Subject: Robot kits for the school lending scheme

We run a lending scheme for about sixty schools and need a small wheeled robot, supplied as a kit. Pupils build it and program it to steer, follow light and stop at obstacles. We own the robots and repair them ourselves, so a worn drive or battery must come out with hand tools and without breaking the body. We need 200 kits a year.

Our lessons are written for an Arduino Uno R3 (68.6 × 53.3 mm), an HC-SR04 range finder and a light sensor on a 170-point breadboard. Pupils must reach the controller's USB socket and pins without opening anything. There is to be no soldering in class, and all screws are to be ISO metric.

Built up, wiring included, each robot must fit a trolley compartment 190 mm long, 140 wide and 160 high, and weigh no more than 450 g. It runs indoors on smooth tables and vinyl floors at 0.15 m/s or more, for 3 hours on a charge. It must bear a child's hand leaning on top with 50 N, and a wheel held fast while it is driving.

The trolley's chargers give 15 V DC on a 5.5 × 2.1 mm plug, centre positive. A charge may take 16 hours, with the robot closed and its wheels dead. One switch on the outside must stop the wheels, and must also allow programming with them dead.

We can pay 110 euros a kit. We understand that you have machining, moulding, sheet-metal, woodworking, printing and electronics shops to call on, and the usual catalogue suppliers.

# The design

**What the lessons and the trolley ask**

I take 375 g as the robot's mass, or 3.7 N. The hand is the real load, over thirteen times the weight, and it can land anywhere on top. The other hard case is a wheel held fast, which puts the full stall torque through the hub.

Two driven wheels and one trailing support give steering without a linkage. Four wheels would need two more drives or would scrub in every turn. A swivel caster has to swing round before it reverses, and pushes the tail aside as it does. A captive ball rolls any way at once, so the tail gets a 16 mm glass marble.

**Drives and wheels**

A plain gearmotor is cheap but needs a driver circuit and a bracket. A standard-size hobby servo of the kind that turns on and on has its driver inside, takes its pulses straight from the controller, and can be replaced from any hobby supplier. I choose two, at 0.4 N m stall and 50 rpm.

A 74 mm wheel then gives π × 0.074 × 50 / 60 = 0.19 m/s. A 60 mm wheel would still reach 0.157 m/s, but the box would sit only 14 mm off the table and the marble, 16 mm high, would run into its floor. At 74 mm the box has 21 mm under it.

Two thirds of the weight is on the wheels, about 1.2 N each. With friction of 0.4, a bare wooden rim slips at 1.2 × 0.4 × 0.037 = 0.018 N m. The servo can hold about 0.13 N m steadily, so a robot that meets a wall spins its wheels and doesn't stall. The marble's drag, about 0.12 of its 1.2 N, is far below what the wheels can push. Tyres would grip better, but they cost money and take away that slip.

The servos lie on their sides, back to back. Each goes in from outside through a window in the side wall until its ears bear on the wall. It rests on the window's sill and on a 3 mm rubber pad, and a cable tie draws it down to the floor. No screw or glue holds it, so it comes out the way it went in. The wheel overhangs, and its load tips the servo's inner end down; sill, pad and tie keep the axle level under the robot's own weight.

**A box that costs little at 200 a year**

A moulded body would look tidy, but if its tool cost only 8,000 euros, that is 40 euros a kit in the first year, more than a third of the price. Folded aluminium needs bending, and rivets or screws at its corners. Laser-cut plywood needs no tool, and pupils can glue it. The price therefore settles it: floor, lid, four walls, guard and both wheels are all cut from one 3 mm sheet. Fingers mostly 6 mm wide locate the walls, with 0.1 mm of play at each flank.

The hand and the sunk screw heads settle the thickness. The guard over the controller spans 133 mm from end wall to end wall. With the hand at its edge, I count only half its width: 50 × 133 / 4 = 1,660 N mm on 33 × 3² / 6 = 50 mm³, or 34 N/mm². Three-ply birch bears about 65 N/mm² along its face grain but only about 10 across it, so the guard's face grain must run lengthwise. The lid takes only the push on pins and switch, and its grain runs from side wall to side wall. A 2 mm sheet would see 76 N/mm² in the guard, and its countersinks would leave only 0.3 mm of straight hole.

The box is 66 × 136 × 56 mm. Its 60 mm inside width takes the two servos with 12.6 mm between them, and its top takes the 53.3 mm controller lengthwise. Inside, above the battery, the controller and its upright plugs would need about 58 mm of height where there are 50, and nobody could reach its pins. It therefore stands on the lid with USB to the rear, on four M2 studs, with the breadboard in front. The range finder looks out through two 16.3 mm holes in the face.

On a bare lid, a hand would land on the harness and the upright plugs first and might bend their pins. The end walls therefore run up at their corners as four uprights, 8.9 mm wide, and carry the guard 66 mm above the lid. That is 5 mm over the harness, and under a hand at its edge the guard sags about 4. One M3 screw holds it to each upright, in a nut glued into a slot. The sides stay open for fingers, the rear for the USB cable and the front for the light sensor. The end walls' face grain runs upright; with a stiffness of 8,000 N/mm², an upright standing alone would buckle at about 90 N.

The same corners run down as feet, which end 3 mm off the table. Without them, a hand on the nose or on a rear corner would tip the box.

**The marble's housing**

The marble runs in the hole of a bought PTFE washer. The washer lies in a printed seat, which bears on the floor, so a hand on the tail loads the seat and not the housing. The housing only guides the marble and catches it: its lip is 15.1 mm wide, and a lifted marble drops 0.7 mm onto it. Both pieces are filament-printed in PETG, because they are round, small and few. Two M3 screws hold the housing; for cleaning, the guard, the lid and the battery come out first, so that a spanner can hold their lock nuts.

**Battery, charging and stop**

I estimate 0.27 A in normal running, so 3 hours take 0.81 Ah. Eight AA cells would last much longer, but at about 27 g each they bring the robot to some 490 g, over the limit. Four AA cells give 4.8 V, below the 7 V that the controller wants at its supply pin. Eight AAA NiMH cells give 9.6 V and 0.9 Ah for 100 g. They come as one welded pack and lie on hook-and-loop tape behind the servos.

Two stalled servos draw 2 A at 5 V, far beyond the controller's own regulator. A small FR4 power board over the servos carries a 3 A step-down converter, resettable fuses, the charging path and a keyed socket for every lead in the box. It arrives soldered; the program draws the board and its sockets, but not the circuit. Charging runs through 41 Ω at about 0.09 A for 14 hours, which NiMH cells bear without a cut-off. While the charger is in, a transistor holds the drives' converter off.

The switch is a three-way rocker: off in the middle, controller and range finder on one side, everything on the other. It sits within 1 mm of the axle line, so pressing it doesn't tip the robot.

**Wires**

Six wires leave the controller as jumper pins, arch rearward in a tape wrap and enter the rear wall through a snap bushing. A small tie behind the bushing takes any pull before it reaches the plug. Inside, they run along the left wall, clear of the battery's way out.

**Building and mending**

The caster goes under the floor first. Then come pads and side walls, servos and ties, standoffs and power board, the face with its range finder, the rear wall with jack and bushing, and the battery and the power board's plugs, all but the switch's. The lid is fitted out on the bench and held by two M3 screws into nylon standoffs; then come the wheels and the harness's jumper pins, and last the guard with its four M3 screws.

To change a servo, we take off the guard (four M3 screws), pull the six jumper pins, take off the lid, unplugging its switch, and the wheel (one M3 screw), pull the servo's plug, cut the tie and draw the servo out. The guard's nuts stand 1.7 mm in from the end walls, so the lid's corners are cut out round them, and it lifts straight out between the uprights. A new tie is the only loss. The battery lifts out once the lid is off, with 14 mm of finger room in front of it, above the servos, and 20 mm behind, between jack and harness.

**Against the brief**

- Compartment: met as drawn. About 165 mm of 190 long from the eyes to the harness, 118 of 140 wide over the wheel screws, 146 of 160 high at the top of the guard.
- Mass: 375 g by estimate against 450, with some 30 g for guard, uprights and feet; the listed weights, with birch ply and wires, add up to some 40 g more, still about 35 g under the limit, but without the power board's components, which must be added. To be weighed.
- Speed: 0.19 m/s unloaded against 0.15; to be tested on the floor.
- Steering, light, obstacles: a drive to each wheel and both sensors facing ahead; to be tried with the lessons.
- Three hours: 0.9 / 0.27 = 3.3 h with new cells; to be tested. Ageing cells will fall short first, once they lose a tenth, so a larger pack or a lower current must be found.
- Hand, 50 N: strength met by calculation, but not met at the guard's ends and rear corners, where a hand tips the robot over; the whole robot is to be tested. The guard sees 34 N/mm². With the hand at the guard's edge over the axle, one wheel takes 40 N, 7 mm outside the servo's bush: 280 N mm on 14 mm³ of hollow output shaft is 20 N/mm², where glass-filled nylon bears about 100. The servo tips until it meets the top of its window, 0.5 mm away, so that wheel leans in for the moment. About 3 N above the middle of the breadboard tips the nose down, and a hand on a rear corner tips the box too, but after 3 mm the feet meet the table. That holds a hand 60 mm broad that lies wholly on the guard, but not one that presses on its very end. The guard reaches 4 mm beyond the feet. When the front feet touch, the robot leans by 3 / 48 = 0.063, which carries the guard, 143 mm above their ends, another 9 mm out. The hand then tips with 50 × 13 = 650 N mm, and the weight holds against it with only about 3.7 × 70 = 260 N mm. At the rear the robot leans further, as the feet stand only 14 mm behind the marble, and it falls over there too. Feet that stand further out must catch such a hand, and the model still lacks them.
- Wheel held fast: each hub screw presses on the wood with 0.4 / 0.015 = 27 N, or 4.4 N/mm² where birch ply bears some 50, so the hub holds. A servo held for minutes gives three times the torque that it can hold steadily, and the converter would go on feeding it, so each servo has a resettable fuse of its own on the power board. The fuse holds 0.3 A, where driving takes about 0.17 A, and trips at 0.6 A, where a stalled servo draws at least 0.7 A through it. It costs the servo some 0.2 V, or 4% of its speed, and resets when the rocker is switched off for a while. How soon it trips, and how hot the servo is by then, are to be tested.
- Charging, dead wheels and the programming position: provided for, in 14 hours of the 16, by a circuit still to be drawn; to be tested. With the rocker left on, the pack fills only slowly, so the charger must cut off the controller too. The rear jack takes the trolley's plug, centre positive; so does the controller's own, made for 12 V at most, which needs a cover.
- Reach: met as drawn for pins and switch, with 52 mm free over the sockets, but the harness hangs about 26 mm behind the USB socket and has to be pushed aside for the cable, so its arch must move. Pins, socket and switch are to be tried with the guard on.
- No soldering, metric screws: met; the power board comes soldered, the leads plug in, and all screws are M2 or M3.
- Repairs: met in layout; a trial change is to be timed.
- Price: not costed against the 110 euros; parts and shop work are to be priced for 200 kits. Plywood without tools, bare rims, and servos with their drivers inside serve it.

There are weak spots that stay open. The wheels run open loop, so the robot drifts and each servo needs trimming, which the lessons must cover. The eyes stand 4.5 mm out of the face and meet a wall first; they need a bumper ahead of them. The feet may snag on a cable and need rounded ends. The harness arch invites fingers, and its single pins can be put in the wrong holes; they must be joined in marked blocks. With an empty pack and both servos stalled, the controller gets 6.8 V, just under its 7, so the power board must stop the drives sooner. A broken wall can't be changed alone, because the walls are glued; whether a spare box will do is to be asked of the scheme.

design.py (build123d, millimetres) builds the pieces and their assembly, and ends with product, the parts list, where each made piece names the folder of its shop programs. Part 1 of 2:

FILE: design.py
"""A laser-cut plywood school robot on two servo-driven wheels and a marble."""
import math

from build123d import *


# The face lies on y = 0 and looks toward -y; the robot's left is +x. Sizes named _UP count from the box's underside.

# Box
SHEET = 3
BOX_W = 66
BOX_H = 56
BOX_L = 136
FINGER = 6
END_FINGER_W = 9  # the two fingers at each end of an edge, across the box
END_FINGER_H = 9.5  # the same, up the box
END_FINGER_L = 8.5  # the same, along the box
FINGER_PLAY = 0.2  # a notch is so much wider than its tab
LID_PLAY = 0.3  # between the lid's edges and the walls
LID_TAB_PLAY = 0.2  # the lid's tabs are so much narrower than the floor's
EYE_HOLE = 16.3
EYE_PITCH = 26
EYE_UP = 34.5
WINDOW_PLAY = 0.5
LEAD_NOTCH = (7, 7.5)  # lets the servo's boot and lead through the window; the ear covers it
TIE_SLOT = (5, 3)
TIE_SLOT_PITCH = 46
HARNESS_X = 11
HARNESS_UP = 40
GROMMET_HOLE = 9.5  # for a 3/8 inch snap bushing
GROMMET_BORE = 6.4
GROMMET_HEAD = (11.9, 1.6)
GROMMET_TAIL = 8.7
GROMMET_PLAY = 0.2
GROMMET_BARB = 0.5
GROMMET_SLIT = 1
LID_POSTS = [(-26.5, 13), (24.5, 127.5)]  # the lid is screwed to two standoffs, at opposite corners
POST_THREAD = 10  # depth at each end
M2_CLEAR = 2.2
M3_CLEAR = 3.4

# Guard and feet: the end panels run up and down at their corners
GUARD_H = 66  # from the lid to the guard, which clears the harness
GUARD_OVER = 4  # it reaches so far beyond the box at each end
GUARD_CORNER = 4
GUARD_SLOT = (8, 3.5)  # in each upright: depth for the screw, and wood above the nut
FOOT_H = 18  # leaves 3 to the table

# Wheels
WHEEL_D = 74
WHEEL_BORE = 8.5
WHEEL_BOLT_PITCH = 15
WHEEL_BOLT_HOLE = 2.2
AXLE_Y = 48
AXLE_UP = 16

# Caster
BALL_D = 16  # a ground glass ball, within 0.1
CASTER_Y = 122
CASTER_D = 21
CASTER_CLEAR = 4.5  # from the floor to the barrel's mouth
CASTER_FLANGE = 3
CASTER_EAR_D = 10
CASTER_BOLT_PITCH = 30
BALL_PLAY = 0.25  # all round the marble; printing takes up to 0.1 of it
CASTER_PLAY = 0.2  # all round the seat
CASTER_LIP = 0.2  # height of the lip's edge
CASTER_SEAT_HEAD = (17.8, 1)  # diameter, and height to its cone
CASTER_SEAT_HOLE = 5  # takes the dirt that the marble picks up
CASTER_RING = (12, 6.4, 1.6)  # the marble runs in the hole of an M6 PTFE washer
CASTER_RING_PLAY = 0.3  # its recess is so much wider; the marble keeps it in
CASTER_CHAMFER = 0.4

# Standard-size servo; its output is the z axis, and the underside of its ears lies on z = 0
SERVO_L = 40.4
SERVO_W = 20
SERVO_TOP = 12.5
SERVO_DEPTH = 26.7
SERVO_AXIS = 10.1  # from the nearer end of the case
SERVO_CORNER = 1
SERVO_BEVEL = 3  # across the cover's edge at the output end
SERVO_SEAMS = (-2, -21)  # between cover, middle and bottom
SERVO_SEAM = 0.25
SERVO_EARS = 54.5
SERVO_EAR_T = 2.5
SERVO_EAR_W = 18.5
SERVO_EAR_HOLES = (48, 10)
SERVO_EAR_HOLE = 4.4
SERVO_EAR_SLOT = 2.4
SERVO_RIB = (1.6, 2.5)  # width and height of the rib on each ear
SERVO_COLLAR_D = 13
SERVO_COLLAR_H = 2
SERVO_GEAR_COVER_D = 10
SERVO_CASE_SCREWS = (35, 15)
SERVO_CASE_SCREW = (3.6, 1.5, 3, 1)  # diameter and depth of the recess, and of the head in it
SERVO_LEAD_Z = -23
SERVO_BOOT = (3, 6.5, 4)  # the lead's strain relief: how far it stands out, width, height
SERVO_BUSH_PLAY = 0.1
SERVO_PAD = (12, 30)  # rubber pad under the case
SERVO_PAD_X = 13
SPLINE_D = 5.9  # 25-tooth servo spline
SPLINE_ROOT_D = 5.4
SPLINE_TEETH = 25
SPLINE_H = 4
SPLINE_THREAD = 3  # M3
SPLINE_THREAD_DEPTH = 8
SPLINE_GRIP = 0.04  # the horn's spline is so much smaller
HORN_ARMS = 2
HORN_REACH = 19
HORN_T = 2
HORN_TIP_D = 4
HORN_ROOT_W = 8
HORN_HUB_D = 9
HORN_GRIP = 3.5  # length of the spline in the hub
HORN_WEB = 1.5
HORN_PILOT = (8.3, 6.2, 1)  # outside, inside and height of the ring that centres the wheel
HORN_LINK_HOLES = (11.5, 14, 16.5)
HORN_LINK_HOLE = 1.4
LEAD_IN = 0.3

# Cable ties
TIE_X = 23.5
TIE_W = 3.6
TIE_T = 1.2
TIE_HEAD = (6.4, 6.2, 5.5)
TIE_LIFT = 2.2  # the strap stands so far off the floor where it leaves the head
RELIEF_STRAP = (2.5, 1)  # the small tie round the harness
RELIEF_HEAD = (5, 4.7, 3.6)

# HC-SR04 range finder
PITCH = 2.54  # of headers and breadboard
PIN = 0.64
PIN_GRIP = 0.04  # a spring contact is so much narrower than its pin
PCB_T = 1.6
SONAR_BOARD = (45, 20)
CAN_D = 16
CAN_H = 12
CAN_MOUTH = 13
CAN_EDGE = 0.6
CAN_DEPTH = 6
CAN_CONE = (2, 7, 3.5)  # foot, rim and height of the radiating cone
MESH_SUNK = 0.6
MESH_PITCH = 1
MESH_WIRE = 0.4
MESH_T = 0.3
SONAR_CRYSTAL = (10.5, 4, 4.5)  # it bears on the front panel
SONAR_CRYSTAL_Y = -7.5
SONAR_HOLES = (41, 16.5)
SONAR_HOLE = 1.8
SONAR_CHIPS = [(-16, 0, 3.9, 9.9), (16, 0, 3.9, 9.9), (0, -3, 8.7, 3.9)]
SONAR_CHIP_H = 1.5
SONAR_HEADER_Y = 6.5  # its socket lies uppermost, where a finger reaches it

# Arduino Uno R3, in its own coordinates: x from the USB end, y from the power socket's edge
UNO_Y = 122
UNO_W = 21 * PITCH
UNO_OUTLINE = [(0, 0), (26, 0), (26, 1), (27, 2), (27, 15), (26, 16), (26, 20.4), (25.4, 21), (0, 21)]  # in pitches
UNO_HOLE = 3.2
UNO_HOLES = [(x * PITCH, y * PITCH) for x, y in ((5.5, 1), (6, 20), (26, 3), (26, 14))]
UNO_SOCKETS = {"power": (11, 1, 8), "analogue": (20, 1, 6), "high": (7.4, 20, 10), "low": (18, 20, 8)}  # first pin in pitches, number of pins
UNO_PINS = {"VIN": ("power", 7), "GND": ("power", 6), "A5": ("analogue", 5), "digital GND": ("high", 3),
            "D10": ("high", 7), "D9": ("high", 8), "D7": ("low", 0), "D6": ("low", 1), "D2": ("low", 5)}
UNO_JACK = (4.8, 7.7, 13.3, 9, 11)  # middle, length, width, height
UNO_JACK_FACE = 3.5
UNO_JACK_MOUTH = (6.3, 2)  # for a 5.5 x 2.1 barrel plug
UNO_USB_MOUTH = (8.5, 7.8, 1.5)  # for a USB type B plug
UNO_USB_TONGUE = (5.6, 3.2)
UNO_PLUG_DEPTH = 9
UNO_USB = (1.8, 38.1, 16.2, 12, 11)
UNO_RESET = (6, 49.5, 6, 6, 2.5)
UNO_BUTTON = (3.2, 1)
UNO_CHIPS = [(46.4, 16.4, 35.5, 10, 3.5), (46.4, 16.4, 34.8, 6.6, 7), (7.5, 17.8, 3.5, 6.5, 1.6), (20, 34.5, 5, 5, 1), (31.5, 28, 3, 3, 1)]
UNO_CAPS = [(18.5, 9), (25.5, 9)]
UNO_CAP = (6.3, 5.5)
UNO_CRYSTAL = (18.8, 26, 3.5)  # middle and height
SOLDER_TAIL = (0.6, 1.6, 1.6)  # tip, foot, height
UNO_ICSP = [(64.9, 27.9, 2, 3), (18.3, 46, 3, 2)]  # middle and pins each way
SOCKET_H = 8.5
SOCKET_DEPTH = 6.5
SPACER_H = 4  # a threaded M2 standoff, which makes each screw a fixed stud
BOARD_BUSH = (4.5, 0.8, 3, 1.5)  # diameter and height of the flange, and of the shank that centres the controller's hole
UNO_NUTS = (0, 2, 3)  # the stud beside the digital socket has no nut

# 170-point breadboard with the light sensor
BREADBOARD = (46, 35, 8.5)
BREADBOARD_Y = 21.5
BREADBOARD_CORNER = 0.8
BREADBOARD_TAPE = (45, 34, 1)
BREADBOARD_GROOVE = (30, 2.5, 2)
BREADBOARD_FIXING = (36, 2, 4, 3)  # pitch, hole, counterbore and its depth
BREADBOARD_COLUMNS = 17
BREADBOARD_ROWS = 5  # each side of the groove
BREADBOARD_HOLE = 1
BREADBOARD_SKIN = 1.5  # over the clips
DOVETAIL = (3, 4, 1.5, 5.5)  # width at the root and at the tip, depth, height
CLIP = (1.6, 12)
CLIP_T = 0.2
CLIP_GAP = 0.25  # between the free leaves
CLIP_SHOULDER = 1.5
CLIP_WAIST = (5, 6)  # the leaves pinch between these heights
LEAD_D = 0.5
LEAD_BEND = 0.8
LEAD_DEPTH = 5
LDR_D = 5
LDR_T = 2
LDR_AT = (4.5, 5)  # its middle, across and above the breadboard
LDR_FLATS = 4.4
LDR_TRACK = (2.4, 0.3, 0.8, 5)  # length, width, pitch and number of the meander's runs
LDR_KNEES = (1.2, 2)  # the leads bend so far above the breadboard
LDR_ROW = 5
LDR_COLUMNS = (-1, 1)
RESISTOR = (2.4, 6.2)
RESISTOR_WAIST = (2, 2.6)
RESISTOR_RISE = 1.5
RESISTOR_ROW = 4
RESISTOR_COLUMNS = (1, 6)

# Jumper ends
JUMPER = (2.5, 12)
JUMPER_WINDOW = (1.4, 0.6, 2.5)  # over the crimp's latch
JUMPER_PIN_L = 6
WIRE_ENTRY = 2  # a wire ends so far inside its housing
WIRE_POCKET = 1.7

# Supply
CORNER = 1  # of moulded housings
EDGE = 0.5
CELL_D = 10.5  # IEC HR03 (AAA)
PACK_L = 46  # eight cells, nested in rows of three, two and three, welded and sleeved
PACK_Y = 97
PACK_WAIST = 1.5  # the sleeve dips so far beside the middle row, where fingers grip it
PACK_TAPE = (40, 14, 3)
SWITCH_Y = 47  # in the lid, over the axle, so that a push goes straight into the wheels
SWITCH_RIM = (15, 10.5, 1.5)
SWITCH_CUT = (13.7, 8.6)  # the cut-out of a 15 x 10.5 snap-in rocker switch in a 3 mm panel
SWITCH_BODY = (13.1, 8.2)
SWITCH_DEPTH = 10.5
SWITCH_BARB = 0.5
SWITCH_PLAY = 0.3
SWITCH_ROCKER = (11, 6.5, 1.2, 2)  # length, width, and how far it stands over and under its pivot
SWITCH_PIVOT = (1, 7.6)
SWITCH_TILT = 11  # to either side of off
SWITCH_TAB = (0.5, 2.8, 6)
SWITCH_TABS = (-5, 0, 5)
JACK_X = -17  # the charging jack takes a 5.5 x 2.1 barrel plug, centre plus
JACK_FLANGE = (13.8, 2)
JACK_NECK = (12, 11, 14)  # M12 x 1: diameter, across its flats, length
JACK_PLAY = 0.2
JACK_DEPTH = 10
JACK_NUT = (14, 4.3)
JACK_TAG = (2.2, 0.4, 4.5)
JACK_TAGS = (0, -4)  # centre pin and sleeve

# Keyed connectors: pitch, pin, hole in the board; from the pins to the ends, the keyed face and the back; height without and with the plug
XH = (2.5, PIN, 1, 2.45, 2.35, 3.4, 7, 9.8)  # JST XH
PH = (2, 0.5, 0.8, 1.95, 1.7, 2.8, 6, 8)  # JST PH
SERVO_J = (PITCH, PIN, 1, 2.4, 2.3, 2.3, 8, 16.5)  # J-type servo plug in a shrouded header
SHROUD_WALL = 0.8
SHROUD_FLOOR = 2
SHROUD_PLAY = 0.1  # all round the plug
KEY_W = 0.8  # each plug has a rib at its first and last pin
PIN_REACH = (3.4, 3.5)  # below the socket, and into the plug

# Power board, in its own coordinates about its middle
POWER_BOARD = (40, 48)
POWER_CORNER = 2
POWER_Y = 43
POWER_POST_H = 26  # it stands over the servos and touches neither
POWER_HOLES = [(-16.5, -20.5), (16.5, -20.5), (0, 20.5)]
POWER_HOLE = 3.2
POWER_SOCKETS = {  # series, ways, middle, turn; a plug fits no other socket but its twin's
    "battery": (XH, 2, (-16.5, 9), 90), "switch": (XH, 3, (-10, 20.5), 0), "charge": (PH, 2, (-16.5, 0), 90), "harness": (XH, 6, (16.5, 10), -90),
    "sonar": (XH, 4, (0, -9), 0), "left servo": (SERVO_J, 3, (16.5, -11), -90), "right servo": (SERVO_J, 3, (-16.5, -11), 90)}

# Harness
BROWN, GREEN, BLUE = "#4a2a20", "#1f8a66", "#26358c"
WIRE_D = 1.4
HOOKUP_D = 1
BEND_R = 4.5
WRAP_D = 6.6
STRAND_R = 1.6  # six wires lie on this circle in the wrap
WRAP_ARC = [(4, 80, 133), (17, 120, 130), (19, 150, 110)]  # start, middle and end of the taped length
WRAP_APPROACH = 6
HARNESS_WIRES = {  # in the order of the harness plug's ways. Controller pin: colour, angle in the bundle, and a point on the way up to it
    "GND": (BROWN, 210, (-11, 77, 124)), "VIN": ("red", 150, (-11, 76, 117)), "D7": ("yellow", 330, (16, 75.5, 118)),
    "D6": (BLUE, 270, (13.5, 70.5, 120)), "D10": (GREEN, 90, (8, 79, 117)), "D9": (GREEN, 30, (16, 78.5, 116))}
HARNESS_LOOP = (15, 157, 86)
HARNESS_TWIST = -90  # between the wrap and the rear panel
HARNESS_TURN_Y = 117  # the bundle crosses to the wall here, behind the battery
HARNESS_LANE = (27.7, 47)  # across and up: it runs forward along the wall, clear of the battery's way out
CHARGE_LANE_X = -28.5
LEADS_UP = 45.5  # the battery's and the jack's wires come over their plugs at this height
SONAR_ARCH = (22, 24.5, 47.5)  # the range finder's wires rise from here to here, and the lowest to this height
SERVO_LEAD = (26, 28.6)  # the servos' leads rise here, beside the power board
SWITCH_LOOP = (100, 51)  # along and up: slack that lets the lid be lifted and its plug be reached
HOOKUP_R = 3.6
HOOKUP_WIRES = [  # colour, breadboard column, controller pin, height of the arch, and where it turns to the pin
    ("red", LDR_COLUMNS[0], "D2", 5, (14, 44)), ("white", LDR_COLUMNS[1], "A5", 3.6, (-18, 44)), ("black", RESISTOR_COLUMNS[1], "digital GND", 2.6, (18, 92))]

# ISO fasteners: head diameter and height; nut across flats and height; washer
PAN_HEAD = {2: (4, 1.6), 3: (5.6, 2.4)}
SUNK_HEAD_D = 6.72
NUT = {2: (4, 1.6), 3: (5.5, 2.4)}
LOCK_COLLAR = (5.2, 4.4, 1.6)  # of an M3 nut with a nylon insert
WASHER = {2: (5, 2.2, 0.3), 3: (7, 3.2, 0.5)}

# Worked out
CONTACT = PIN - PIN_GRIP
AXLE_Z = WHEEL_D / 2
BOX_Z = AXLE_Z - AXLE_UP
FLOOR_TOP = BOX_Z + SHEET
LID_TOP = BOX_Z + BOX_H
GUARD_Z = LID_TOP + GUARD_H
UPRIGHT_W = END_FINGER_W - FINGER_PLAY / 2  # the lid's tabs pass between the uprights
GUARD_BOLTS = [(s * (BOX_W - UPRIGHT_W) / 2, y) for y in (SHEET / 2, BOX_L - SHEET / 2) for s in (1, -1)]  # front, then rear
POST_H = BOX_H - 2 * SHEET
WALL_IN = BOX_W / 2 - SHEET
SERVO_MID = SERVO_AXIS - SERVO_L / 2
SERVO_Y = AXLE_Y - SERVO_MID
SERVO_PAD_T = AXLE_UP - SERVO_W / 2 - SHEET
SPLINE_TOP = SERVO_TOP + SERVO_COLLAR_H + SPLINE_H
HORN_TOP = SPLINE_TOP + HORN_WEB
CASTER_H = BOX_Z - CASTER_CLEAR
CASTER_BORE = BALL_D + 2 * BALL_PLAY
BALL_DROP = BOX_Z - BALL_D / 2
CASTER_SEAT_H = BALL_DROP - math.sqrt(BALL_D ** 2 - CASTER_RING[1] ** 2) / 2
SONAR_Y = SHEET + SONAR_CRYSTAL[2]
UNO_Z = LID_TOP + SPACER_H
SOCKET_TOP = UNO_Z + PCB_T + SOCKET_H
BREADBOARD_Z = LID_TOP + BREADBOARD_TAPE[2]
BREADBOARD_TOP = BREADBOARD_Z + BREADBOARD[2]
PACK_W = 3 * CELL_D
PACK_H = (1 + math.sqrt(3)) * CELL_D
PACK_FRONT = PACK_Y - PACK_W / 2
PACK_Z = FLOOR_TOP + PACK_TAPE[2] + PACK_H / 2
POWER_Z = FLOOR_TOP + POWER_POST_H
POWER_POSTS = [(x, POWER_Y + y) for x, y in POWER_HOLES]
POWER_PLACE = Location((0, POWER_Y, POWER_Z))
SONAR_PLACE = Location((0, SONAR_Y, BOX_Z + EYE_UP), (90, 0, 0))
SONAR_HEADER = Location((0, SONAR_HEADER_Y, -PCB_T), (0, 180, 0))  # pins 1 to 4 are the HC-SR04's Vcc, Trig, Echo and Gnd; with the header uppermost, Vcc lies toward +x
SWITCH_PLACE = Location((0, SWITCH_Y, LID_TOP))
JACK_PLACE = Plane((JACK_X, BOX_L, BOX_Z + HARNESS_UP), x_dir=(-1, 0, 0), z_dir=(0, 1, 0)).location
UNO_PLACE = Location((-UNO_W / 2, UNO_Y, UNO_Z), (0, 0, -90))
UNO_BOLTS = [(y - UNO_W / 2, UNO_Y - x) for x, y in UNO_HOLES]
ON_BASE = (Align.CENTER, Align.CENTER, Align.MIN)
HANGING = (Align.CENTER, Align.CENTER, Align.MAX)


def tabs(length, end):
    """Middle and width of each tab along an edge: a long one near each end, and short ones between."""
    count = round((length - 4 * end) / FINGER) // 2
    outer = length / 2 - 1.5 * end
    return [(-outer, end), *[((2 * k - count + 1) * FINGER, FINGER) for k in range(count)], (outer, end)]


TABS_W = tabs(BOX_W, END_FINGER_W)
TABS_H = tabs(BOX_H, END_FINGER_H)
TABS_L = tabs(BOX_L, END_FINGER_L)


def finger_row(row, span, extra, upright=False, depth=SHEET):
    """The tabs or notches of two opposite edges that are span apart."""
    with BuildSketch() as fingers:
        for middle, width in row:
            with Locations(Rot(0, 0, 90 * upright)):
                with Locations((middle, (span - depth) / 2), (middle, (depth - span) / 2)):
                    Rectangle(width + extra, depth)
    return fingers.sketch


def end_outline():
    with BuildSketch() as outline:
        Rectangle(BOX_W, BOX_H)
        add(finger_row(TABS_W, BOX_H, FINGER_PLAY), mode=Mode.SUBTRACT)
        add(finger_row(TABS_H, BOX_W, FINGER_PLAY, upright=True), mode=Mode.SUBTRACT)
        with GridLocations(BOX_W - UPRIGHT_W, 0, 2, 1):  # feet, and uprights slotted for the guard's screws and nuts
            with Locations((0, -BOX_H / 2)):
                Rectangle(UPRIGHT_W, FOOT_H, align=(Align.CENTER, Align.MAX))
            with Locations((0, BOX_H / 2)):
                Rectangle(UPRIGHT_W, GUARD_H, align=(Align.CENTER, Align.MIN))
            with Locations((0, BOX_H / 2 + GUARD_H)):
                Rectangle(M3_CLEAR, GUARD_SLOT[0], align=(Align.CENTER, Align.MAX), mode=Mode.SUBTRACT)
            with Locations((0, BOX_H / 2 + GUARD_H - GUARD_SLOT[1])):
                Rectangle(NUT[3][0] + FINGER_PLAY, NUT[3][1] + FINGER_PLAY, align=(Align.CENTER, Align.MAX), mode=Mode.SUBTRACT)
    return outline.sketch


def deck_outline(edge_play=0, tab_play=0):
    with BuildSketch() as outline:
        Rectangle(BOX_W - 2 * (SHEET + edge_play), BOX_L - 2 * (SHEET + edge_play))
        add(finger_row(TABS_W, BOX_L, -tab_play, depth=SHEET + edge_play))
        add(finger_row(TABS_L, BOX_W, -tab_play, upright=True, depth=SHEET + edge_play))
    return outline.sketch


def ways_of(series, ways):
    """Where a connector's pins lie along its x axis, from pin 1 on."""
    return [(k - (ways - 1) / 2) * series[0] for k in range(ways)]


def socket_place(name):
    """A socket's place on the power board."""
    _, _, middle, turn = POWER_SOCKETS[name]
    return Location((*middle, PCB_T), (0, 0, turn))


# Made pieces

def make_front_panel():
    outline = end_outline()
    with BuildPart() as panel:
        extrude(outline, amount=SHEET)
        with Locations((0, EYE_UP - BOX_H / 2, SHEET)):
            with GridLocations(EYE_PITCH, 0, 2, 1):
                Hole(EYE_HOLE / 2)
    return panel.part


def make_rear_panel():
    outline = end_outline()
    with BuildPart() as panel:
        extrude(outline, amount=SHEET)
        with BuildSketch():  # two flats keep the charging jack from turning
            with Locations((JACK_X, HARNESS_UP - BOX_H / 2)):
                Circle((JACK_NECK[0] + JACK_PLAY) / 2)
                Rectangle(BOX_W, JACK_NECK[1] + JACK_PLAY, mode=Mode.INTERSECT)
        extrude(amount=SHEET, mode=Mode.SUBTRACT)
        with Locations((HARNESS_X, HARNESS_UP - BOX_H / 2, SHEET)):
            Hole(GROMMET_HOLE / 2)
    return panel.part


def make_side_panel():
    ends, notches = finger_row(TABS_H, BOX_L, 0, upright=True), finger_row(TABS_L, BOX_H, FINGER_PLAY)
    with BuildPart() as panel:
        with BuildSketch():
            Rectangle(BOX_L - 2 * SHEET, BOX_H)
            add(ends)
            add(notches, mode=Mode.SUBTRACT)
        extrude(amount=SHEET)
        with BuildSketch():  # window for a standard-size servo, which lies on its sill
            with Locations((SERVO_Y - BOX_L / 2, AXLE_UP + WINDOW_PLAY / 2 - BOX_H / 2)):
                Rectangle(SERVO_L + WINDOW_PLAY, SERVO_W + WINDOW_PLAY)
                with Locations((-SERVO_L / 2, 0)):
                    Rectangle(*LEAD_NOTCH, align=(Align.MAX, Align.CENTER))
        extrude(amount=SHEET, mode=Mode.SUBTRACT)
    return panel.part


def make_floor():
    outline = deck_outline()
    with BuildPart() as floor:
        extrude(outline, amount=SHEET)
        with BuildSketch():
            with Locations((0, SERVO_Y - BOX_L / 2)):
                with GridLocations(2 * TIE_X, TIE_SLOT_PITCH, 2, 2):
                    Rectangle(*TIE_SLOT)
        extrude(amount=SHEET, mode=Mode.SUBTRACT)
        with Locations((0, CASTER_Y - BOX_L / 2, SHEET)):
            with GridLocations(CASTER_BOLT_PITCH, 0, 2, 1):
                Hole(M3_CLEAR / 2)
        with Locations(*[Location((x, y - BOX_L / 2), (180, 0, 0)) for x, y in LID_POSTS + POWER_POSTS]):
            CounterSinkHole(M3_CLEAR / 2, SUNK_HEAD_D / 2, counter_sink_angle=90)
    return floor.part


def make_lid():
    outline = deck_outline(LID_PLAY, LID_TAB_PLAY)
    with BuildPart() as lid:
        extrude(outline, amount=SHEET)
        with BuildSketch():
            with Locations((0, SWITCH_Y - BOX_L / 2)):
                Rectangle(*SWITCH_CUT)
            with Locations(*[(x, y - BOX_L / 2) for x, y in GUARD_BOLTS]):  # the corners pass the guard's nuts
                Circle(NUT[3][0] / math.sqrt(3) + LID_PLAY)
        extrude(amount=SHEET, mode=Mode.SUBTRACT)
        with Locations(*[(x, y - BOX_L / 2, SHEET) for x, y in UNO_BOLTS]):  # Arduino Uno hole pattern
            Hole(M2_CLEAR / 2)
        with Locations(*[(x, y - BOX_L / 2, SHEET) for x, y in LID_POSTS]):
            CounterSinkHole(M3_CLEAR / 2, SUNK_HEAD_D / 2, counter_sink_angle=90)
    return lid.part


def make_guard():
    with BuildPart() as guard:
        with BuildSketch():
            RectangleRounded(BOX_W, BOX_L + 2 * GUARD_OVER, GUARD_CORNER)
        extrude(amount=SHEET)
        with Locations((0, 0, SHEET)):
            with GridLocations(BOX_W - UPRIGHT_W, BOX_L - SHEET, 2, 2):
                CounterSinkHole(M3_CLEAR / 2, SUNK_HEAD_D / 2, counter_sink_angle=90)
    return guard.part


def make_wheel():
    with BuildPart() as wheel:
        with BuildSketch():
            Circle(WHEEL_D / 2)
        extrude(amount=SHEET)
        with Locations((0, 0, SHEET)):
            Hole(WHEEL_BORE / 2)
            with GridLocations(WHEEL_BOLT_PITCH, 0, 2, 1):
                Hole(WHEEL_BOLT_HOLE / 2)
    return wheel.part


def make_caster_housing():
    """Drawn as it is printed, with the flange on z = 0. The marble drops in through the flange."""
    bore, sink, land = CASTER_BORE / 2, CASTER_SEAT_HEAD[0] / 2 + CASTER_PLAY, CASTER_SEAT_HEAD[1] + CASTER_PLAY
    lip = CASTER_H - CASTER_LIP
    mouth = math.sqrt(bore ** 2 - (lip - BALL_DROP) ** 2)
    with BuildPart() as housing:
        with BuildSketch():
            Circle(CASTER_D / 2)
            SlotCenterToCenter(CASTER_BOLT_PITCH, CASTER_EAR_D)
        extrude(amount=CASTER_FLANGE)
        chamfer(housing.faces().sort_by(Axis.Z)[0].edges(), CASTER_CHAMFER)
        with BuildSketch(Plane.XY.offset(CASTER_FLANGE)):
            Circle(CASTER_D / 2)
        extrude(amount=CASTER_H - CASTER_FLANGE)
        with BuildSketch(Plane.XZ):  # the bore is countersunk for the seat's head, and closes round the marble to a lip
            with BuildLine():
                Polyline((bore, BALL_DROP), (bore, land + sink - bore), (sink, land), (sink, 0), (0, 0), (0, CASTER_H), (mouth, CASTER_H), (mouth, lip))
                RadiusArc((mouth, lip), (bore, BALL_DROP), bore)
            make_face()
        revolve(axis=Axis.Z, mode=Mode.SUBTRACT)
        with Locations((0, 0, CASTER_FLANGE)):
            with GridLocations(CASTER_BOLT_PITCH, 0, 2, 1):
                CounterSinkHole(M3_CLEAR / 2, SUNK_HEAD_D / 2, counter_sink_angle=90)
    return housing.part


def make_caster_seat():
    """It follows the marble into the barrel, and its back, on z = 0, bears on the floor."""
    head, land, body, hole = CASTER_SEAT_HEAD[0] / 2, CASTER_SEAT_HEAD[1], CASTER_BORE / 2 - CASTER_PLAY, CASTER_SEAT_HOLE / 2
    recess, shoulder = (CASTER_RING[0] + CASTER_RING_PLAY) / 2, CASTER_SEAT_H - CASTER_RING[2]
    with BuildPart() as seat:
        with BuildSketch(Plane.XZ):  # with a recess for the PTFE ring
            Polygon((hole, 0), (head, 0), (head, land), (body, land + head - body), (body, CASTER_SEAT_H),
                    (recess, CASTER_SEAT_H), (recess, shoulder), (hole, shoulder), align=None)
        revolve(axis=Axis.Z)
        chamfer(seat.faces().sort_by(Axis.Z)[-1].edges(), LEAD_IN)
    return seat.part


def make_power_board():
    """The bare board, with its underside on z = 0."""
    with BuildPart() as board:
        with BuildSketch():
            RectangleRounded(*POWER_BOARD, POWER_CORNER)
        extrude(amount=PCB_T)
        with Locations(*[(x, y, PCB_T) for x, y in POWER_HOLES]):
            Hole(POWER_HOLE / 2)
        for name, (series, ways, _, _) in POWER_SOCKETS.items():
            with Locations(*[socket_place(name) * Pos(x, 0) for x in ways_of(series, ways)]):
                Hole(series[2] / 2)
    return board.part


# Bought: drive

def make_servo_case():
    rib_w, rib_h = SERVO_RIB
    recess_d, recess_h, head_d, head_h = SERVO_CASE_SCREW
    with BuildPart() as case:
        with BuildSketch(Plane.XY.offset(-SERVO_DEPTH)):
            with Locations((SERVO_MID, 0)):
                RectangleRounded(SERVO_L, SERVO_W, SERVO_CORNER)
        extrude(amount=SERVO_DEPTH + SERVO_TOP)
        fillet(case.edges().group_by(Axis.Z)[-1] + case.edges().group_by(Axis.Z)[0], SERVO_CORNER / 2)
        with BuildSketch(Plane.XZ):
            with Locations((SERVO_AXIS, SERVO_TOP)):
                Polygon((0, 0), (-SERVO_BEVEL, 0), (0, -SERVO_BEVEL), align=None)
        extrude(amount=SERVO_W / 2, both=True, mode=Mode.SUBTRACT)
        for z in SERVO_SEAMS:
            with BuildSketch(Plane.XY.offset(z)):
                with Locations((SERVO_MID, 0)):
                    Rectangle(2 * SERVO_L, 2 * SERVO_W)
                    RectangleRounded(SERVO_L - 2 * SERVO_SEAM, SERVO_W - 2 * SERVO_SEAM, SERVO_CORNER, mode=Mode.SUBTRACT)
            extrude(amount=SERVO_SEAM, mode=Mode.SUBTRACT)
        with BuildSketch():  # ears with open slots
            with Locations((SERVO_MID, 0)):
                RectangleRounded(SERVO_EARS, SERVO_EAR_W, 2 * SERVO_CORNER)
                with GridLocations(*SERVO_EAR_HOLES, 2, 2):
                    Circle(SERVO_EAR_HOLE / 2, mode=Mode.SUBTRACT)
                with GridLocations(SERVO_EARS, SERVO_EAR_HOLES[1], 2, 2):
                    Rectangle(SERVO_EARS - SERVO_EAR_HOLES[0], SERVO_EAR_SLOT, mode=Mode.SUBTRACT)
        extrude(amount=SERVO_EAR_T)
        with BuildSketch(Plane.XZ):
            with Locations((SERVO_MID, SERVO_EAR_T)):
                Polygon((-SERVO_EARS / 2, 0), (SERVO_EARS / 2, 0), (SERVO_L / 2, rib_h), (-SERVO_L / 2, rib_h), align=None)
        extrude(amount=rib_w / 2, both=True)
        with BuildSketch(Plane.XY.offset(SERVO_TOP)):
            Circle(SERVO_COLLAR_D / 2)
            with Locations((SERVO_MID, 0)):
                Circle(SERVO_GEAR_COVER_D / 2)
        extrude(amount=SERVO_COLLAR_H)
        with Locations((0, 0, SERVO_TOP + SERVO_COLLAR_H)):  # the output's bush
            Cylinder((SPLINE_D + SERVO_BUSH_PLAY) / 2, SERVO_TOP, align=HANGING, mode=Mode.SUBTRACT)
        with Locations((SERVO_MID, 0, -SERVO_DEPTH)):  # four case screws, sunk in the bottom
            with GridLocations(*SERVO_CASE_SCREWS, 2, 2):
                Cylinder(recess_d / 2, recess_h, align=ON_BASE, mode=Mode.SUBTRACT)
                with Locations((0, 0, recess_h)):
                    Cylinder(head_d / 2, head_h, align=HANGING)
        with BuildSketch(Plane.YZ.offset(SERVO_AXIS)):  # the lead's boot
            with Locations((0, SERVO_LEAD_Z)):
                RectangleRounded(*SERVO_BOOT[1:], SERVO_CORNER)
        extrude(amount=SERVO_BOOT[0])
        with Locations((SERVO_AXIS + SERVO_BOOT[0], 0, SERVO_LEAD_Z)):
            Box(2 * WIRE_ENTRY, 2 * WIRE_D + WIRE_POCKET, WIRE_POCKET, mode=Mode.SUBTRACT)
    return case.part


def spline_section(less=0):
    with BuildSketch() as section:
        Polygon(*[Vector(((SPLINE_ROOT_D if k % 2 else SPLINE_D) - less) / 2, 0).rotate(Axis.Z, 180 * k / SPLINE_TEETH) for k in range(2 * SPLINE_TEETH)], align=None)
    return section.sketch


def make_servo_output():
    teeth = Pos(0, 0, SPLINE_TOP) * spline_section()
    with BuildPart() as output:
        with Locations((0, 0, SPLINE_TOP - SPLINE_H)):
            Cylinder(SPLINE_D / 2, SERVO_TOP, align=HANGING)
        extrude(teeth, amount=-SPLINE_H)
        with Locations((0, 0, SPLINE_TOP)):
            Cylinder(SPLINE_THREAD / 2, SPLINE_THREAD_DEPTH, align=HANGING, mode=Mode.SUBTRACT)
    return output.part


def make_servo_horn():
    """The face that carries the wheel lies on z = 0."""
    teeth = Pos(0, 0, -HORN_WEB) * spline_section(SPLINE_GRIP)
    tip = HORN_REACH - HORN_TIP_D / 2
    with BuildPart() as horn:
        with BuildSketch():
            with PolarLocations(0, HORN_ARMS):
                Polygon((0, -HORN_ROOT_W / 2), (tip, -HORN_TIP_D / 2), (tip, HORN_TIP_D / 2), (0, HORN_ROOT_W / 2), align=None)
            with PolarLocations(tip, HORN_ARMS):
                Circle(HORN_TIP_D / 2)
            with PolarLocations(WHEEL_BOLT_PITCH / 2, HORN_ARMS):
                Circle(WHEEL_BOLT_HOLE / 2, mode=Mode.SUBTRACT)
            for radius in HORN_LINK_HOLES:
                with PolarLocations(radius, HORN_ARMS):
                    Circle(HORN_LINK_HOLE / 2, mode=Mode.SUBTRACT)
        extrude(amount=-HORN_T)
        Cylinder(HORN_HUB_D / 2, HORN_WEB + HORN_GRIP, align=HANGING)
        with BuildSketch():
            Circle(HORN_PILOT[0] / 2)
            Circle(HORN_PILOT[1] / 2, mode=Mode.SUBTRACT)
        extrude(amount=HORN_PILOT[2])
        chamfer(horn.faces().sort_by(Axis.Z)[-1].outer_wire().edges(), LEAD_IN)
        extrude(teeth, amount=-HORN_GRIP, mode=Mode.SUBTRACT)
        Hole(M3_CLEAR / 2)
    return horn.part


def make_cable_tie():
    """Drawn tight round a servo and the floor: x along the robot from the servo's middle, y up from the box's underside."""
    top, slot = AXLE_UP + SERVO_W / 2, (TIE_SLOT_PITCH - TIE_SLOT[1]) / 2
    with BuildPart() as tie:
        with BuildSketch():
            with BuildLine():
                Polyline((-slot, -TIE_LIFT), (-slot, SHEET), (-SERVO_L / 2, top), (SERVO_L / 2, top), (slot, SHEET), (slot, 0), close=True)
            inside = make_face()
            offset(amount=TIE_T)
            add(inside, mode=Mode.SUBTRACT)
        extrude(amount=TIE_W / 2, both=True)
        with BuildPart() as head:
            with Locations((-slot - TIE_T / 2, -TIE_HEAD[2] / 2, 0)):
                Box(TIE_HEAD[0], TIE_HEAD[2], TIE_HEAD[1])
            fillet(head.edges().filter_by(Axis.Y) + head.edges().group_by(Axis.Y)[0], TIE_T)
        with Locations((-slot - TIE_T / 2, -TIE_HEAD[2], 0)):  # the tail is cut flush in the ratchet's slot
            Box(2 * TIE_T, 2 * TIE_T, TIE_W, mode=Mode.SUBTRACT)
            Box(TIE_T, TIE_T, TIE_W, align=(Align.MIN, Align.MIN, Align.CENTER))
    return tie.part


def make_relief_tie():
    """Drawn tight round the harness, which runs along z."""
    r, (width, thick), (head_l, head_w, head_h) = STRAND_R + WIRE_D / 2, RELIEF_STRAP, RELIEF_HEAD
    with BuildPart() as tie:
        with Locations((r + thick / 2, r + head_h / 2)):
            Box(head_l, head_h, head_w)
        fillet(tie.edges().filter_by(Axis.Y), thick)
        with BuildSketch():
            for size, mode in ((r + thick, Mode.ADD), (r, Mode.SUBTRACT)):
                Circle(size, mode=mode)
                Rectangle(size, size, align=Align.MIN, mode=mode)
        extrude(amount=width / 2, both=True)
    return tie.part


def make_grommet():
    """The panel's outer face lies on z = 0."""
    bore, shank, head = GROMMET_BORE / 2, (GROMMET_HOLE - GROMMET_PLAY) / 2, GROMMET_HEAD[0] / 2
    with BuildPart() as grommet:
        with BuildSketch(Plane.XZ):
            Polygon((bore, GROMMET_HEAD[1]), (bore, -GROMMET_TAIL), (shank - GROMMET_BARB, -GROMMET_TAIL), (GROMMET_HOLE / 2 + GROMMET_BARB, -SHEET),
                    (shank, -SHEET), (shank, 0), (head, 0), (head, GROMMET_HEAD[1]), align=None)
        revolve(axis=Axis.Z)
        fillet(grommet.faces().sort_by(Axis.Z)[-1].edges(), EDGE)
        with BuildSketch():
            with PolarLocations(shank, 4, start_angle=45):
                Rectangle(shank, GROMMET_SLIT)
        extrude(amount=-GROMMET_TAIL, mode=Mode.SUBTRACT)
    return grommet.part


def make_pad(length, width, thickness):
    with BuildPart() as pad:
        Box(length, width, thickness, align=ON_BASE)
    return pad.part


def make_marble():
    with BuildPart() as marble:
        Sphere(BALL_D / 2)
    return marble.part


# Bought: range finder, with the board's front on z = 0 and the cans toward +z

def make_sonar_board():
    with BuildPart() as board:
        with BuildSketch():
            Rectangle(*SONAR_BOARD)
            with GridLocations(*SONAR_HOLES, 2, 2):
                Circle(SONAR_HOLE / 2, mode=Mode.SUBTRACT)
            with Locations(*[(x, SONAR_HEADER_Y) for x in ways_of(*POWER_SOCKETS["sonar"][:2])]):
                Circle(XH[2] / 2, mode=Mode.SUBTRACT)
        extrude(amount=-PCB_T)
    return board.part


def make_sonar_can():
    foot, rim, height = CAN_CONE
    with BuildPart() as can:
        Cylinder(CAN_D / 2, CAN_H, align=ON_BASE)
        fillet(can.edges().filter_by(GeomType.CIRCLE).sort_by(Axis.Z)[-1], CAN_EDGE)
        with Locations((0, 0, CAN_H)):
            Cylinder(CAN_MOUTH / 2, CAN_DEPTH, align=HANGING, mode=Mode.SUBTRACT)
        with BuildSketch(Plane.XZ):
            with Locations((0, CAN_H - CAN_DEPTH)):
                Polygon((0, 0), (foot / 2, 0), (rim / 2, height), (rim / 2 - MESH_T, height), (0, height / 4), align=None)
        revolve(axis=Axis.Z)
    return can.part


def make_sonar_mesh():
    """The black mesh with its liner; its front lies on z = 0."""
    count, depth = round(CAN_MOUTH / MESH_PITCH), CAN_DEPTH - MESH_SUNK
    holes = [p for p in GridLocations(MESH_PITCH, MESH_PITCH, count, count).local_locations if p.position.length < CAN_MOUTH / 2 - MESH_PITCH]
    with BuildPart() as mesh:
        Cylinder(CAN_MOUTH / 2, depth, align=HANGING)
        with Locations((0, 0, -MESH_T)):
            Cylinder(CAN_MOUTH / 2 - MESH_T, depth - 2 * MESH_T, align=HANGING, mode=Mode.SUBTRACT)
            Cylinder(CAN_CONE[1] / 2 + MESH_T, depth, align=HANGING, mode=Mode.SUBTRACT)
        with BuildSketch():
            with Locations(*holes):
                Rectangle(MESH_PITCH - MESH_WIRE, MESH_PITCH - MESH_WIRE)
        extrude(amount=-MESH_T, mode=Mode.SUBTRACT)
    return mesh.part


def make_sonar_chips():
    with BuildPart() as chips:
        for x, y, length, width in SONAR_CHIPS:
            with Locations((x, y, -PCB_T)):
                Box(length, width, SONAR_CHIP_H, align=HANGING)
    return chips.part


def make_sonar_crystal():
    with BuildPart() as crystal:
        with BuildSketch():
            with Locations((0, SONAR_CRYSTAL_Y)):
                SlotOverall(*SONAR_CRYSTAL[:2])
        extrude(amount=SONAR_CRYSTAL[2])
    return crystal.part


# Bought: controller, with the board's underside on z = 0

def socket_pins(name):
    x, y, count = UNO_SOCKETS[name]
    return [((x + k) * PITCH, y * PITCH) for k in range(count)]


def make_uno_board():
    with BuildPart() as board:
        with BuildSketch():
            Polygon(*[(x * PITCH, y * PITCH) for x, y in UNO_OUTLINE], align=None)
        extrude(amount=PCB_T)
        with Locations(*[(x, y, PCB_T) for x, y in UNO_HOLES]):
            Hole(UNO_HOLE / 2)
    return board.part


def make_uno_sockets():
    with BuildPart() as sockets:
        for x, y, count in UNO_SOCKETS.values():
            with Locations(((x + (count - 1) / 2) * PITCH, y * PITCH, PCB_T)):
                Box(count * PITCH, PITCH, SOCKET_H, align=ON_BASE)
        with Locations(*[(x, y, PCB_T + SOCKET_H) for name in UNO_SOCKETS for x, y in socket_pins(name)]):
            Box(CONTACT, CONTACT, SOCKET_DEPTH, align=HANGING, mode=Mode.SUBTRACT)
            Box(2 * PIN, 2 * PIN, PIN, align=HANGING, mode=Mode.SUBTRACT)
    return sockets.part


def make_uno_chips():
    """Microcontroller in its socket, regulator, USB chip, barrel jack and the bases of the programming headers."""
    jack_x, jack_y, jack_l, jack_w, jack_h = UNO_JACK
    with BuildPart() as chips:
        for x, y, length, width, height in UNO_CHIPS:
            with Locations((x, y, PCB_T)):
                Box(length, width, height, align=ON_BASE)
        for x, y, along, across in UNO_ICSP:
            with Locations((x, y, PCB_T)):
                Box(along * PITCH, across * PITCH, PITCH, align=ON_BASE)
        with BuildSketch(Plane.YZ.offset(jack_x - jack_l / 2)):
            with Locations((jack_y, PCB_T)):
                Rectangle(jack_w, jack_h, align=(Align.CENTER, Align.MIN))
        extrude(amount=UNO_JACK_FACE)
        with BuildSketch(Plane.YZ.offset(jack_x - jack_l / 2)):
            with Locations((jack_y, PCB_T)):
                Rectangle(jack_w, jack_h - jack_w / 2, align=(Align.CENTER, Align.MIN))
            with Locations((jack_y, PCB_T + jack_h - jack_w / 2)):
                Circle(jack_w / 2)
        extrude(amount=jack_l)
        with BuildSketch(Plane.YZ.offset(jack_x - jack_l / 2)):
            with Locations((jack_y, PCB_T + jack_h - jack_w / 2)):
                Circle(UNO_JACK_MOUTH[0] / 2)
                Circle(UNO_JACK_MOUTH[1] / 2, mode=Mode.SUBTRACT)
        extrude(amount=UNO_PLUG_DEPTH, mode=Mode.SUBTRACT)
    return chips.part


def make_uno_metal():
    """USB socket, reset button, crystal, capacitors, programming pins and the solder tails under the board."""
    usb_x, usb_y, usb_l, _, usb_h = UNO_USB
    with BuildPart() as metal:
        for x, y, length, width, height in (UNO_USB, UNO_RESET):
            with Locations((x, y, PCB_T)):
                Box(length, width, height, align=ON_BASE)
        with BuildSketch(Plane.YZ.offset(usb_x - usb_l / 2)):
            with Locations((usb_y, PCB_T + usb_h / 2)):
                mouth = Rectangle(*UNO_USB_MOUTH[:2])
                chamfer(mouth.vertices().group_by(Axis.Y)[-1], UNO_USB_MOUTH[2])
                Rectangle(*UNO_USB_TONGUE, mode=Mode.SUBTRACT)
        extrude(amount=UNO_PLUG_DEPTH, mode=Mode.SUBTRACT)
        with Locations((*UNO_RESET[:2], PCB_T + UNO_RESET[4])):
            Cylinder(UNO_BUTTON[0] / 2, UNO_BUTTON[1], align=ON_BASE)
        with Locations(*[(x, y, PCB_T) for x, y in UNO_CAPS]):
            Cylinder(UNO_CAP[0] / 2, UNO_CAP[1], align=ON_BASE)
        with BuildSketch(Plane.XY.offset(PCB_T)):
            with Locations(UNO_CRYSTAL[:2]):
                SlotOverall(*SONAR_CRYSTAL[:2])
        extrude(amount=UNO_CRYSTAL[2])
        for x, y, along, across in UNO_ICSP:
            with Locations((x, y, PCB_T + PITCH)):
                with GridLocations(PITCH, PITCH, along, across):
                    Box(PIN, PIN, JUMPER_PIN_L, align=ON_BASE)
        with Locations(*[pin for name in UNO_SOCKETS for pin in socket_pins(name)]):
            Cone(SOLDER_TAIL[0] / 2, SOLDER_TAIL[1] / 2, SOLDER_TAIL[2], align=HANGING)
    return metal.part


# Bought: breadboard and light sensor

def row_y(row):
    """Rows count outward from the groove, 1 to 5."""
    return (row + 0.5) * PITCH


def clip_places():
    return GridLocations(PITCH, 2 * row_y(3), BREADBOARD_COLUMNS, 2)


def hole_places():
    return Locations(*[((k - BREADBOARD_COLUMNS // 2) * PITCH, side * row_y(row + 1))
                       for k in range(BREADBOARD_COLUMNS) for side in (-1, 1) for row in range(BREADBOARD_ROWS)])


def make_breadboard_body():
    length, width, height = BREADBOARD
    root, tip, depth, tall = DOVETAIL
    fixing_pitch, fixing_d, bore_d, bore_depth = BREADBOARD_FIXING
    with BuildPart() as body:
        with BuildSketch():
            RectangleRounded(length, width, BREADBOARD_CORNER)
        extrude(amount=height)
        for places, mode in ((((length / 2, 0, 0), (0, width / 2, 90)), Mode.ADD), (((-length / 2, 0, 0), (0, -width / 2, 90)), Mode.SUBTRACT)):
            with BuildSketch():  # dovetails and their slots join one board to the next
                with Locations(*[Location((x, y), turn) for x, y, turn in places]):
                    Polygon((0, -root / 2), (depth, -tip / 2), (depth, tip / 2), (0, root / 2), align=None)
            extrude(amount=tall, mode=mode)
        with Locations((0, 0, height)):
            Box(*BREADBOARD_GROOVE, align=HANGING, mode=Mode.SUBTRACT)
            with GridLocations(fixing_pitch, 0, 2, 1):
                CounterBoreHole(fixing_d / 2, bore_d / 2, bore_depth)
        with BuildSketch():
            with clip_places():
                Rectangle(*CLIP)
        extrude(amount=height - BREADBOARD_SKIN, mode=Mode.SUBTRACT)
        with BuildSketch(Plane.XY.offset(height)):
            with hole_places():
                Rectangle(BREADBOARD_HOLE, BREADBOARD_HOLE)
        extrude(amount=-BREADBOARD_SKIN, mode=Mode.SUBTRACT)
    return body.part


def make_breadboard_clip():
    """Each clip joins five holes and pinches a lead between its two leaves."""
    width, length = CLIP
    top, jaw = BREADBOARD[2] - BREADBOARD_SKIN, CLIP_GAP / 2
    with BuildPart() as clip:
        with BuildSketch(Plane.XZ):
            Polygon((0, 0), (width / 2, 0), (width / 2, CLIP_SHOULDER), (jaw + CLIP_T, CLIP_WAIST[0]), (jaw + CLIP_T, CLIP_WAIST[1]), (width / 2, top),
                    (width / 2 - CLIP_T, top), (jaw, CLIP_WAIST[1]), (jaw, CLIP_WAIST[0]), (width / 2 - CLIP_T, CLIP_SHOULDER), (width / 2 - CLIP_T, CLIP_T), (0, CLIP_T), align=None)
            mirror(about=Plane.YZ)
        extrude(amount=length / 2, both=True)
    return clip.part


def bent_lead(*points):
    with BuildLine() as path:
        FilletPolyline(*points, radius=LEAD_BEND)
    with BuildPart() as lead:
        with BuildSketch(Plane(path.wire() @ 0, z_dir=path.wire() % 0)):
            Circle(LEAD_D / 2)
        sweep(path=path.wire())
    return lead.part


def make_photoresistor():
    """It stands on its leads to the +x side of the middle column, with z = 0 on the breadboard's top, and looks toward -y."""
    x, z = LDR_AT
    length, width, pitch, runs = LDR_TRACK
    first, second = (column * PITCH for column in LDR_COLUMNS)
    leads = [bent_lead((first, 0, -LEAD_DEPTH), (first, 0, LDR_KNEES[0]), (x - LDR_D / 2 - LEAD_D, 0, z), (x - LDR_D / 4, 0, z)),
             bent_lead((second, 0, -LEAD_DEPTH), (second, 0, LDR_KNEES[1]), (x - LDR_D / 5, 0, z - LDR_D / 5))]
    with BuildPart() as cell:
        with BuildSketch(Plane.XZ):
            with Locations(LDR_AT):
                Circle(LDR_D / 2)
                Rectangle(LDR_D, LDR_FLATS, mode=Mode.INTERSECT)
        extrude(amount=LDR_T / 2, both=True)
        with BuildSketch(Plane.XZ.offset(LDR_T / 2)):
            with Locations(LDR_AT):
                with GridLocations(0, pitch, 1, runs):
                    Rectangle(length, width)
                with Locations(*[((-1) ** k * (length - width) / 2, (k + 1 - runs / 2) * pitch) for k in range(runs - 1)]):
                    Rectangle(width, pitch)
        extrude(amount=-width / 2, mode=Mode.SUBTRACT)
        add(leads)
    return cell.part


def make_resistor_leads():
    half = (RESISTOR_COLUMNS[1] - RESISTOR_COLUMNS[0]) * PITCH / 2
    leads = [bent_lead((side * half, 0, -LEAD_DEPTH), (side * half, 0, RESISTOR_RISE), (side * RESISTOR[1] / 2, 0, RESISTOR_RISE)) for side in (-1, 1)]
    with BuildPart() as pair:
        add(leads)
    return pair.part


def make_resistor_body():
    d, length = RESISTOR
    with BuildPart() as body:
        with Locations(Location((0, 0, RESISTOR_RISE), (0, 90, 0))):
            Cylinder(d / 2, length)
            Cylinder(d, RESISTOR_WAIST[1], mode=Mode.SUBTRACT)
            Cylinder(RESISTOR_WAIST[0] / 2, RESISTOR_WAIST[1])
        fillet(body.edges().group_by(Axis.X)[0] + body.edges().group_by(Axis.X)[-1], d / 4)
    return body.part

# Bought: plugs and supply

def make_jumper_plug():
    """The housing stands on z = 0 and the wire leaves at its top."""
    side, length = JUMPER
    with BuildPart() as end:
        Box(side, side, length, align=ON_BASE)
        with Locations((0, 0, length)):
            Box(WIRE_POCKET, WIRE_POCKET, WIRE_ENTRY, align=HANGING, mode=Mode.SUBTRACT)
        with Locations((0, -side / 2, length / 2)):
            Box(*JUMPER_WINDOW, mode=Mode.SUBTRACT)
        Box(PIN, PIN, JUMPER_PIN_L, align=HANGING)
    return end.part


def shroud_section(series, ways, inset):
    """A socket's outline, less inset all round."""
    pitch, _, _, end, face, back, _, _ = series
    with BuildSketch() as section:
        with Locations((0, (face - back) / 2)):
            Rectangle((ways - 1) * pitch + 2 * (end - inset), face + back - 2 * inset)
    return section.sketch


def make_socket(series, ways):
    """It stands on its board at z = 0, and the key slots lie in the wall toward +y."""
    _, pin, _, _, face, _, height, _ = series
    pins, outside, inside = ways_of(series, ways), shroud_section(series, ways, 0), shroud_section(series, ways, SHROUD_WALL)
    well = Pos(0, 0, SHROUD_FLOOR) * inside
    with BuildPart() as socket:
        extrude(outside, amount=height)
        extrude(well, amount=height, mode=Mode.SUBTRACT)
        chamfer(socket.faces().sort_by(Axis.Z)[-1].inner_wires()[0].edges(), LEAD_IN)
        with Locations(*[(x, face, SHROUD_FLOOR) for x in (pins[0], pins[-1])]):
            Box(KEY_W + 2 * SHROUD_PLAY, 2 * face, height, align=ON_BASE, mode=Mode.SUBTRACT)
        with Locations(*[(x, 0, -PIN_REACH[0]) for x in pins]):
            Box(pin, pin, SHROUD_FLOOR + sum(PIN_REACH), align=ON_BASE)
    return socket.part


def make_plug(series, ways):
    """Drawn where it sits in its socket; the wires leave at its top."""
    _, pin, _, _, face, _, _, top = series
    pins, body = ways_of(series, ways), Pos(0, 0, SHROUD_FLOOR) * shroud_section(series, ways, SHROUD_WALL + SHROUD_PLAY)
    with BuildPart() as plug:
        extrude(body, amount=top - SHROUD_FLOOR)
        with Locations(*[(x, face / 2, SHROUD_FLOOR) for x in (pins[0], pins[-1])]):
            Box(KEY_W, face, top - SHROUD_FLOOR, align=ON_BASE)
        with Locations(*[(x, 0, SHROUD_FLOOR) for x in pins]):
            Box(pin - PIN_GRIP, pin - PIN_GRIP, PIN_REACH[1] + SHROUD_PLAY, align=ON_BASE, mode=Mode.SUBTRACT)
        with Locations(*[(x, 0, top) for x in pins]):
            Box(WIRE_POCKET, WIRE_POCKET, WIRE_ENTRY, align=HANGING, mode=Mode.SUBTRACT)
    return plug.part


def make_battery_pack():
    """The cells lie along x."""
    waist_r = (((PACK_H - CELL_D) / 2) ** 2 + PACK_WAIST ** 2) / (2 * PACK_WAIST) - CELL_D / 2
    with BuildPart() as pack:
        with BuildSketch(Plane.YZ):
            RectangleRounded(PACK_W, PACK_H, CELL_D / 2)
            with PolarLocations(PACK_W / 2 - PACK_WAIST + waist_r, 2):
                Circle(waist_r, mode=Mode.SUBTRACT)
        extrude(amount=PACK_L / 2, both=True)
        with Locations((WIRE_ENTRY - PACK_L / 2, 0, PACK_H / 2)):  # the leads' outlet
            Box(WIRE_POCKET, WIRE_D + WIRE_POCKET, 2 * WIRE_ENTRY, mode=Mode.SUBTRACT)
    return pack.part


def make_jack_body():
    """The flange seats on the panel at z = 0."""
    d, flats, length = JACK_NECK
    with BuildPart() as body:
        Cylinder(d / 2, length, align=HANGING)
        Box(d, flats, length, align=HANGING, mode=Mode.INTERSECT)
        Cylinder(JACK_FLANGE[0] / 2, JACK_FLANGE[1], align=ON_BASE)
        chamfer(body.edges().group_by(Axis.Z)[-1], EDGE)
        with Locations((0, 0, JACK_FLANGE[1])):
            Hole(UNO_JACK_MOUTH[0] / 2, JACK_DEPTH)
    return body.part


def make_jack_contacts():
    with BuildPart() as contacts:
        with Locations((0, 0, JACK_FLANGE[1] - JACK_DEPTH)):
            Cylinder(UNO_JACK_MOUTH[1] / 2, UNO_PLUG_DEPTH, align=ON_BASE)
        fillet(contacts.edges().group_by(Axis.Z)[-1], EDGE)
        with Locations(*[(0, y, -JACK_NECK[2]) for y in JACK_TAGS]):
            Box(*JACK_TAG, align=HANGING)
    return contacts.part


def make_switch_housing():
    """The rim seats on the panel at z = 0."""
    length, width = SWITCH_BODY
    with BuildPart() as housing:
        Box(*SWITCH_RIM, align=ON_BASE)
        fillet(housing.edges().filter_by(Axis.Z), CORNER)
        chamfer(housing.faces().sort_by(Axis.Z)[-1].edges(), EDGE)
        Box(length, width, SWITCH_DEPTH, align=HANGING)
        with BuildSketch(Plane.XZ):  # snap wedges
            Polygon((length / 2, -SHEET), (length / 2, SHEET - SWITCH_DEPTH), (SWITCH_CUT[0] / 2 + SWITCH_BARB, -SHEET - SWITCH_BARB), (SWITCH_CUT[0] / 2, -SHEET), align=None)
            mirror(about=Plane.YZ)
        extrude(amount=width / 4, both=True)
        with Locations((0, 0, -SWITCH_DEPTH / 2)):  # well for the rocker
            Box(SWITCH_ROCKER[0] + SWITCH_PLAY, SWITCH_ROCKER[1] + SWITCH_PLAY, SWITCH_DEPTH, align=ON_BASE, mode=Mode.SUBTRACT)
        with Locations(Location((0, 0, SWITCH_RIM[2] / 2), (90, 0, 0))):
            Cylinder((SWITCH_PIVOT[0] + SWITCH_PLAY / 3) / 2, SWITCH_PIVOT[1] + SWITCH_PLAY / 3, mode=Mode.SUBTRACT)
        with Locations(*[(x, 0, -SWITCH_DEPTH) for x in SWITCH_TABS]):
            Box(*SWITCH_TAB, align=HANGING)
    return housing.part


def make_switch_rocker():
    """Its pivot is the y axis."""
    length, width, over, under = SWITCH_ROCKER
    end = over + length / 2 * math.tan(math.radians(SWITCH_TILT))
    with BuildPart() as rocker:
        with BuildSketch(Plane.XZ):
            Circle(length / 2)
            Polygon((0, over), (-length / 2, end), (-length / 2, -under), (length / 2, -under), (length / 2, end), align=None, mode=Mode.INTERSECT)
        extrude(amount=width / 2, both=True)
        Cylinder(SWITCH_PIVOT[0] / 2, SWITCH_PIVOT[1], rotation=(90, 0, 0))
    return rocker.part


# Bought: fasteners

def cross_recess(d):
    with BuildSketch() as recess:
        Rectangle(d, d / 5)
        Rectangle(d / 5, d)
    return recess.sketch


def make_pan_screw(d, length):
    head_d, head_h = PAN_HEAD[d]
    recess = Pos(0, 0, head_h) * cross_recess(d)
    with BuildPart() as screw:
        Cylinder(head_d / 2, head_h, align=ON_BASE)
        fillet(screw.edges().filter_by(GeomType.CIRCLE).sort_by(Axis.Z)[-1], head_h / 2)
        Cylinder(d / 2, length, align=HANGING)
        chamfer(screw.edges().filter_by(GeomType.CIRCLE).sort_by(Axis.Z)[0], 0.12 * d)
        extrude(recess, amount=-0.6 * head_h, mode=Mode.SUBTRACT)
    return screw.part


def make_sunk_screw(d, length):
    with BuildPart() as screw:
        Cylinder(d / 2, length, align=HANGING)
        chamfer(screw.edges().filter_by(GeomType.CIRCLE).sort_by(Axis.Z)[0], 0.1 * d)
        Cone(d / 2, SUNK_HEAD_D / 2, (SUNK_HEAD_D - d) / 2, align=HANGING)
        with BuildSketch():
            RegularPolygon(1, 6, major_radius=False)
        extrude(amount=-1.3, mode=Mode.SUBTRACT)
    return screw.part
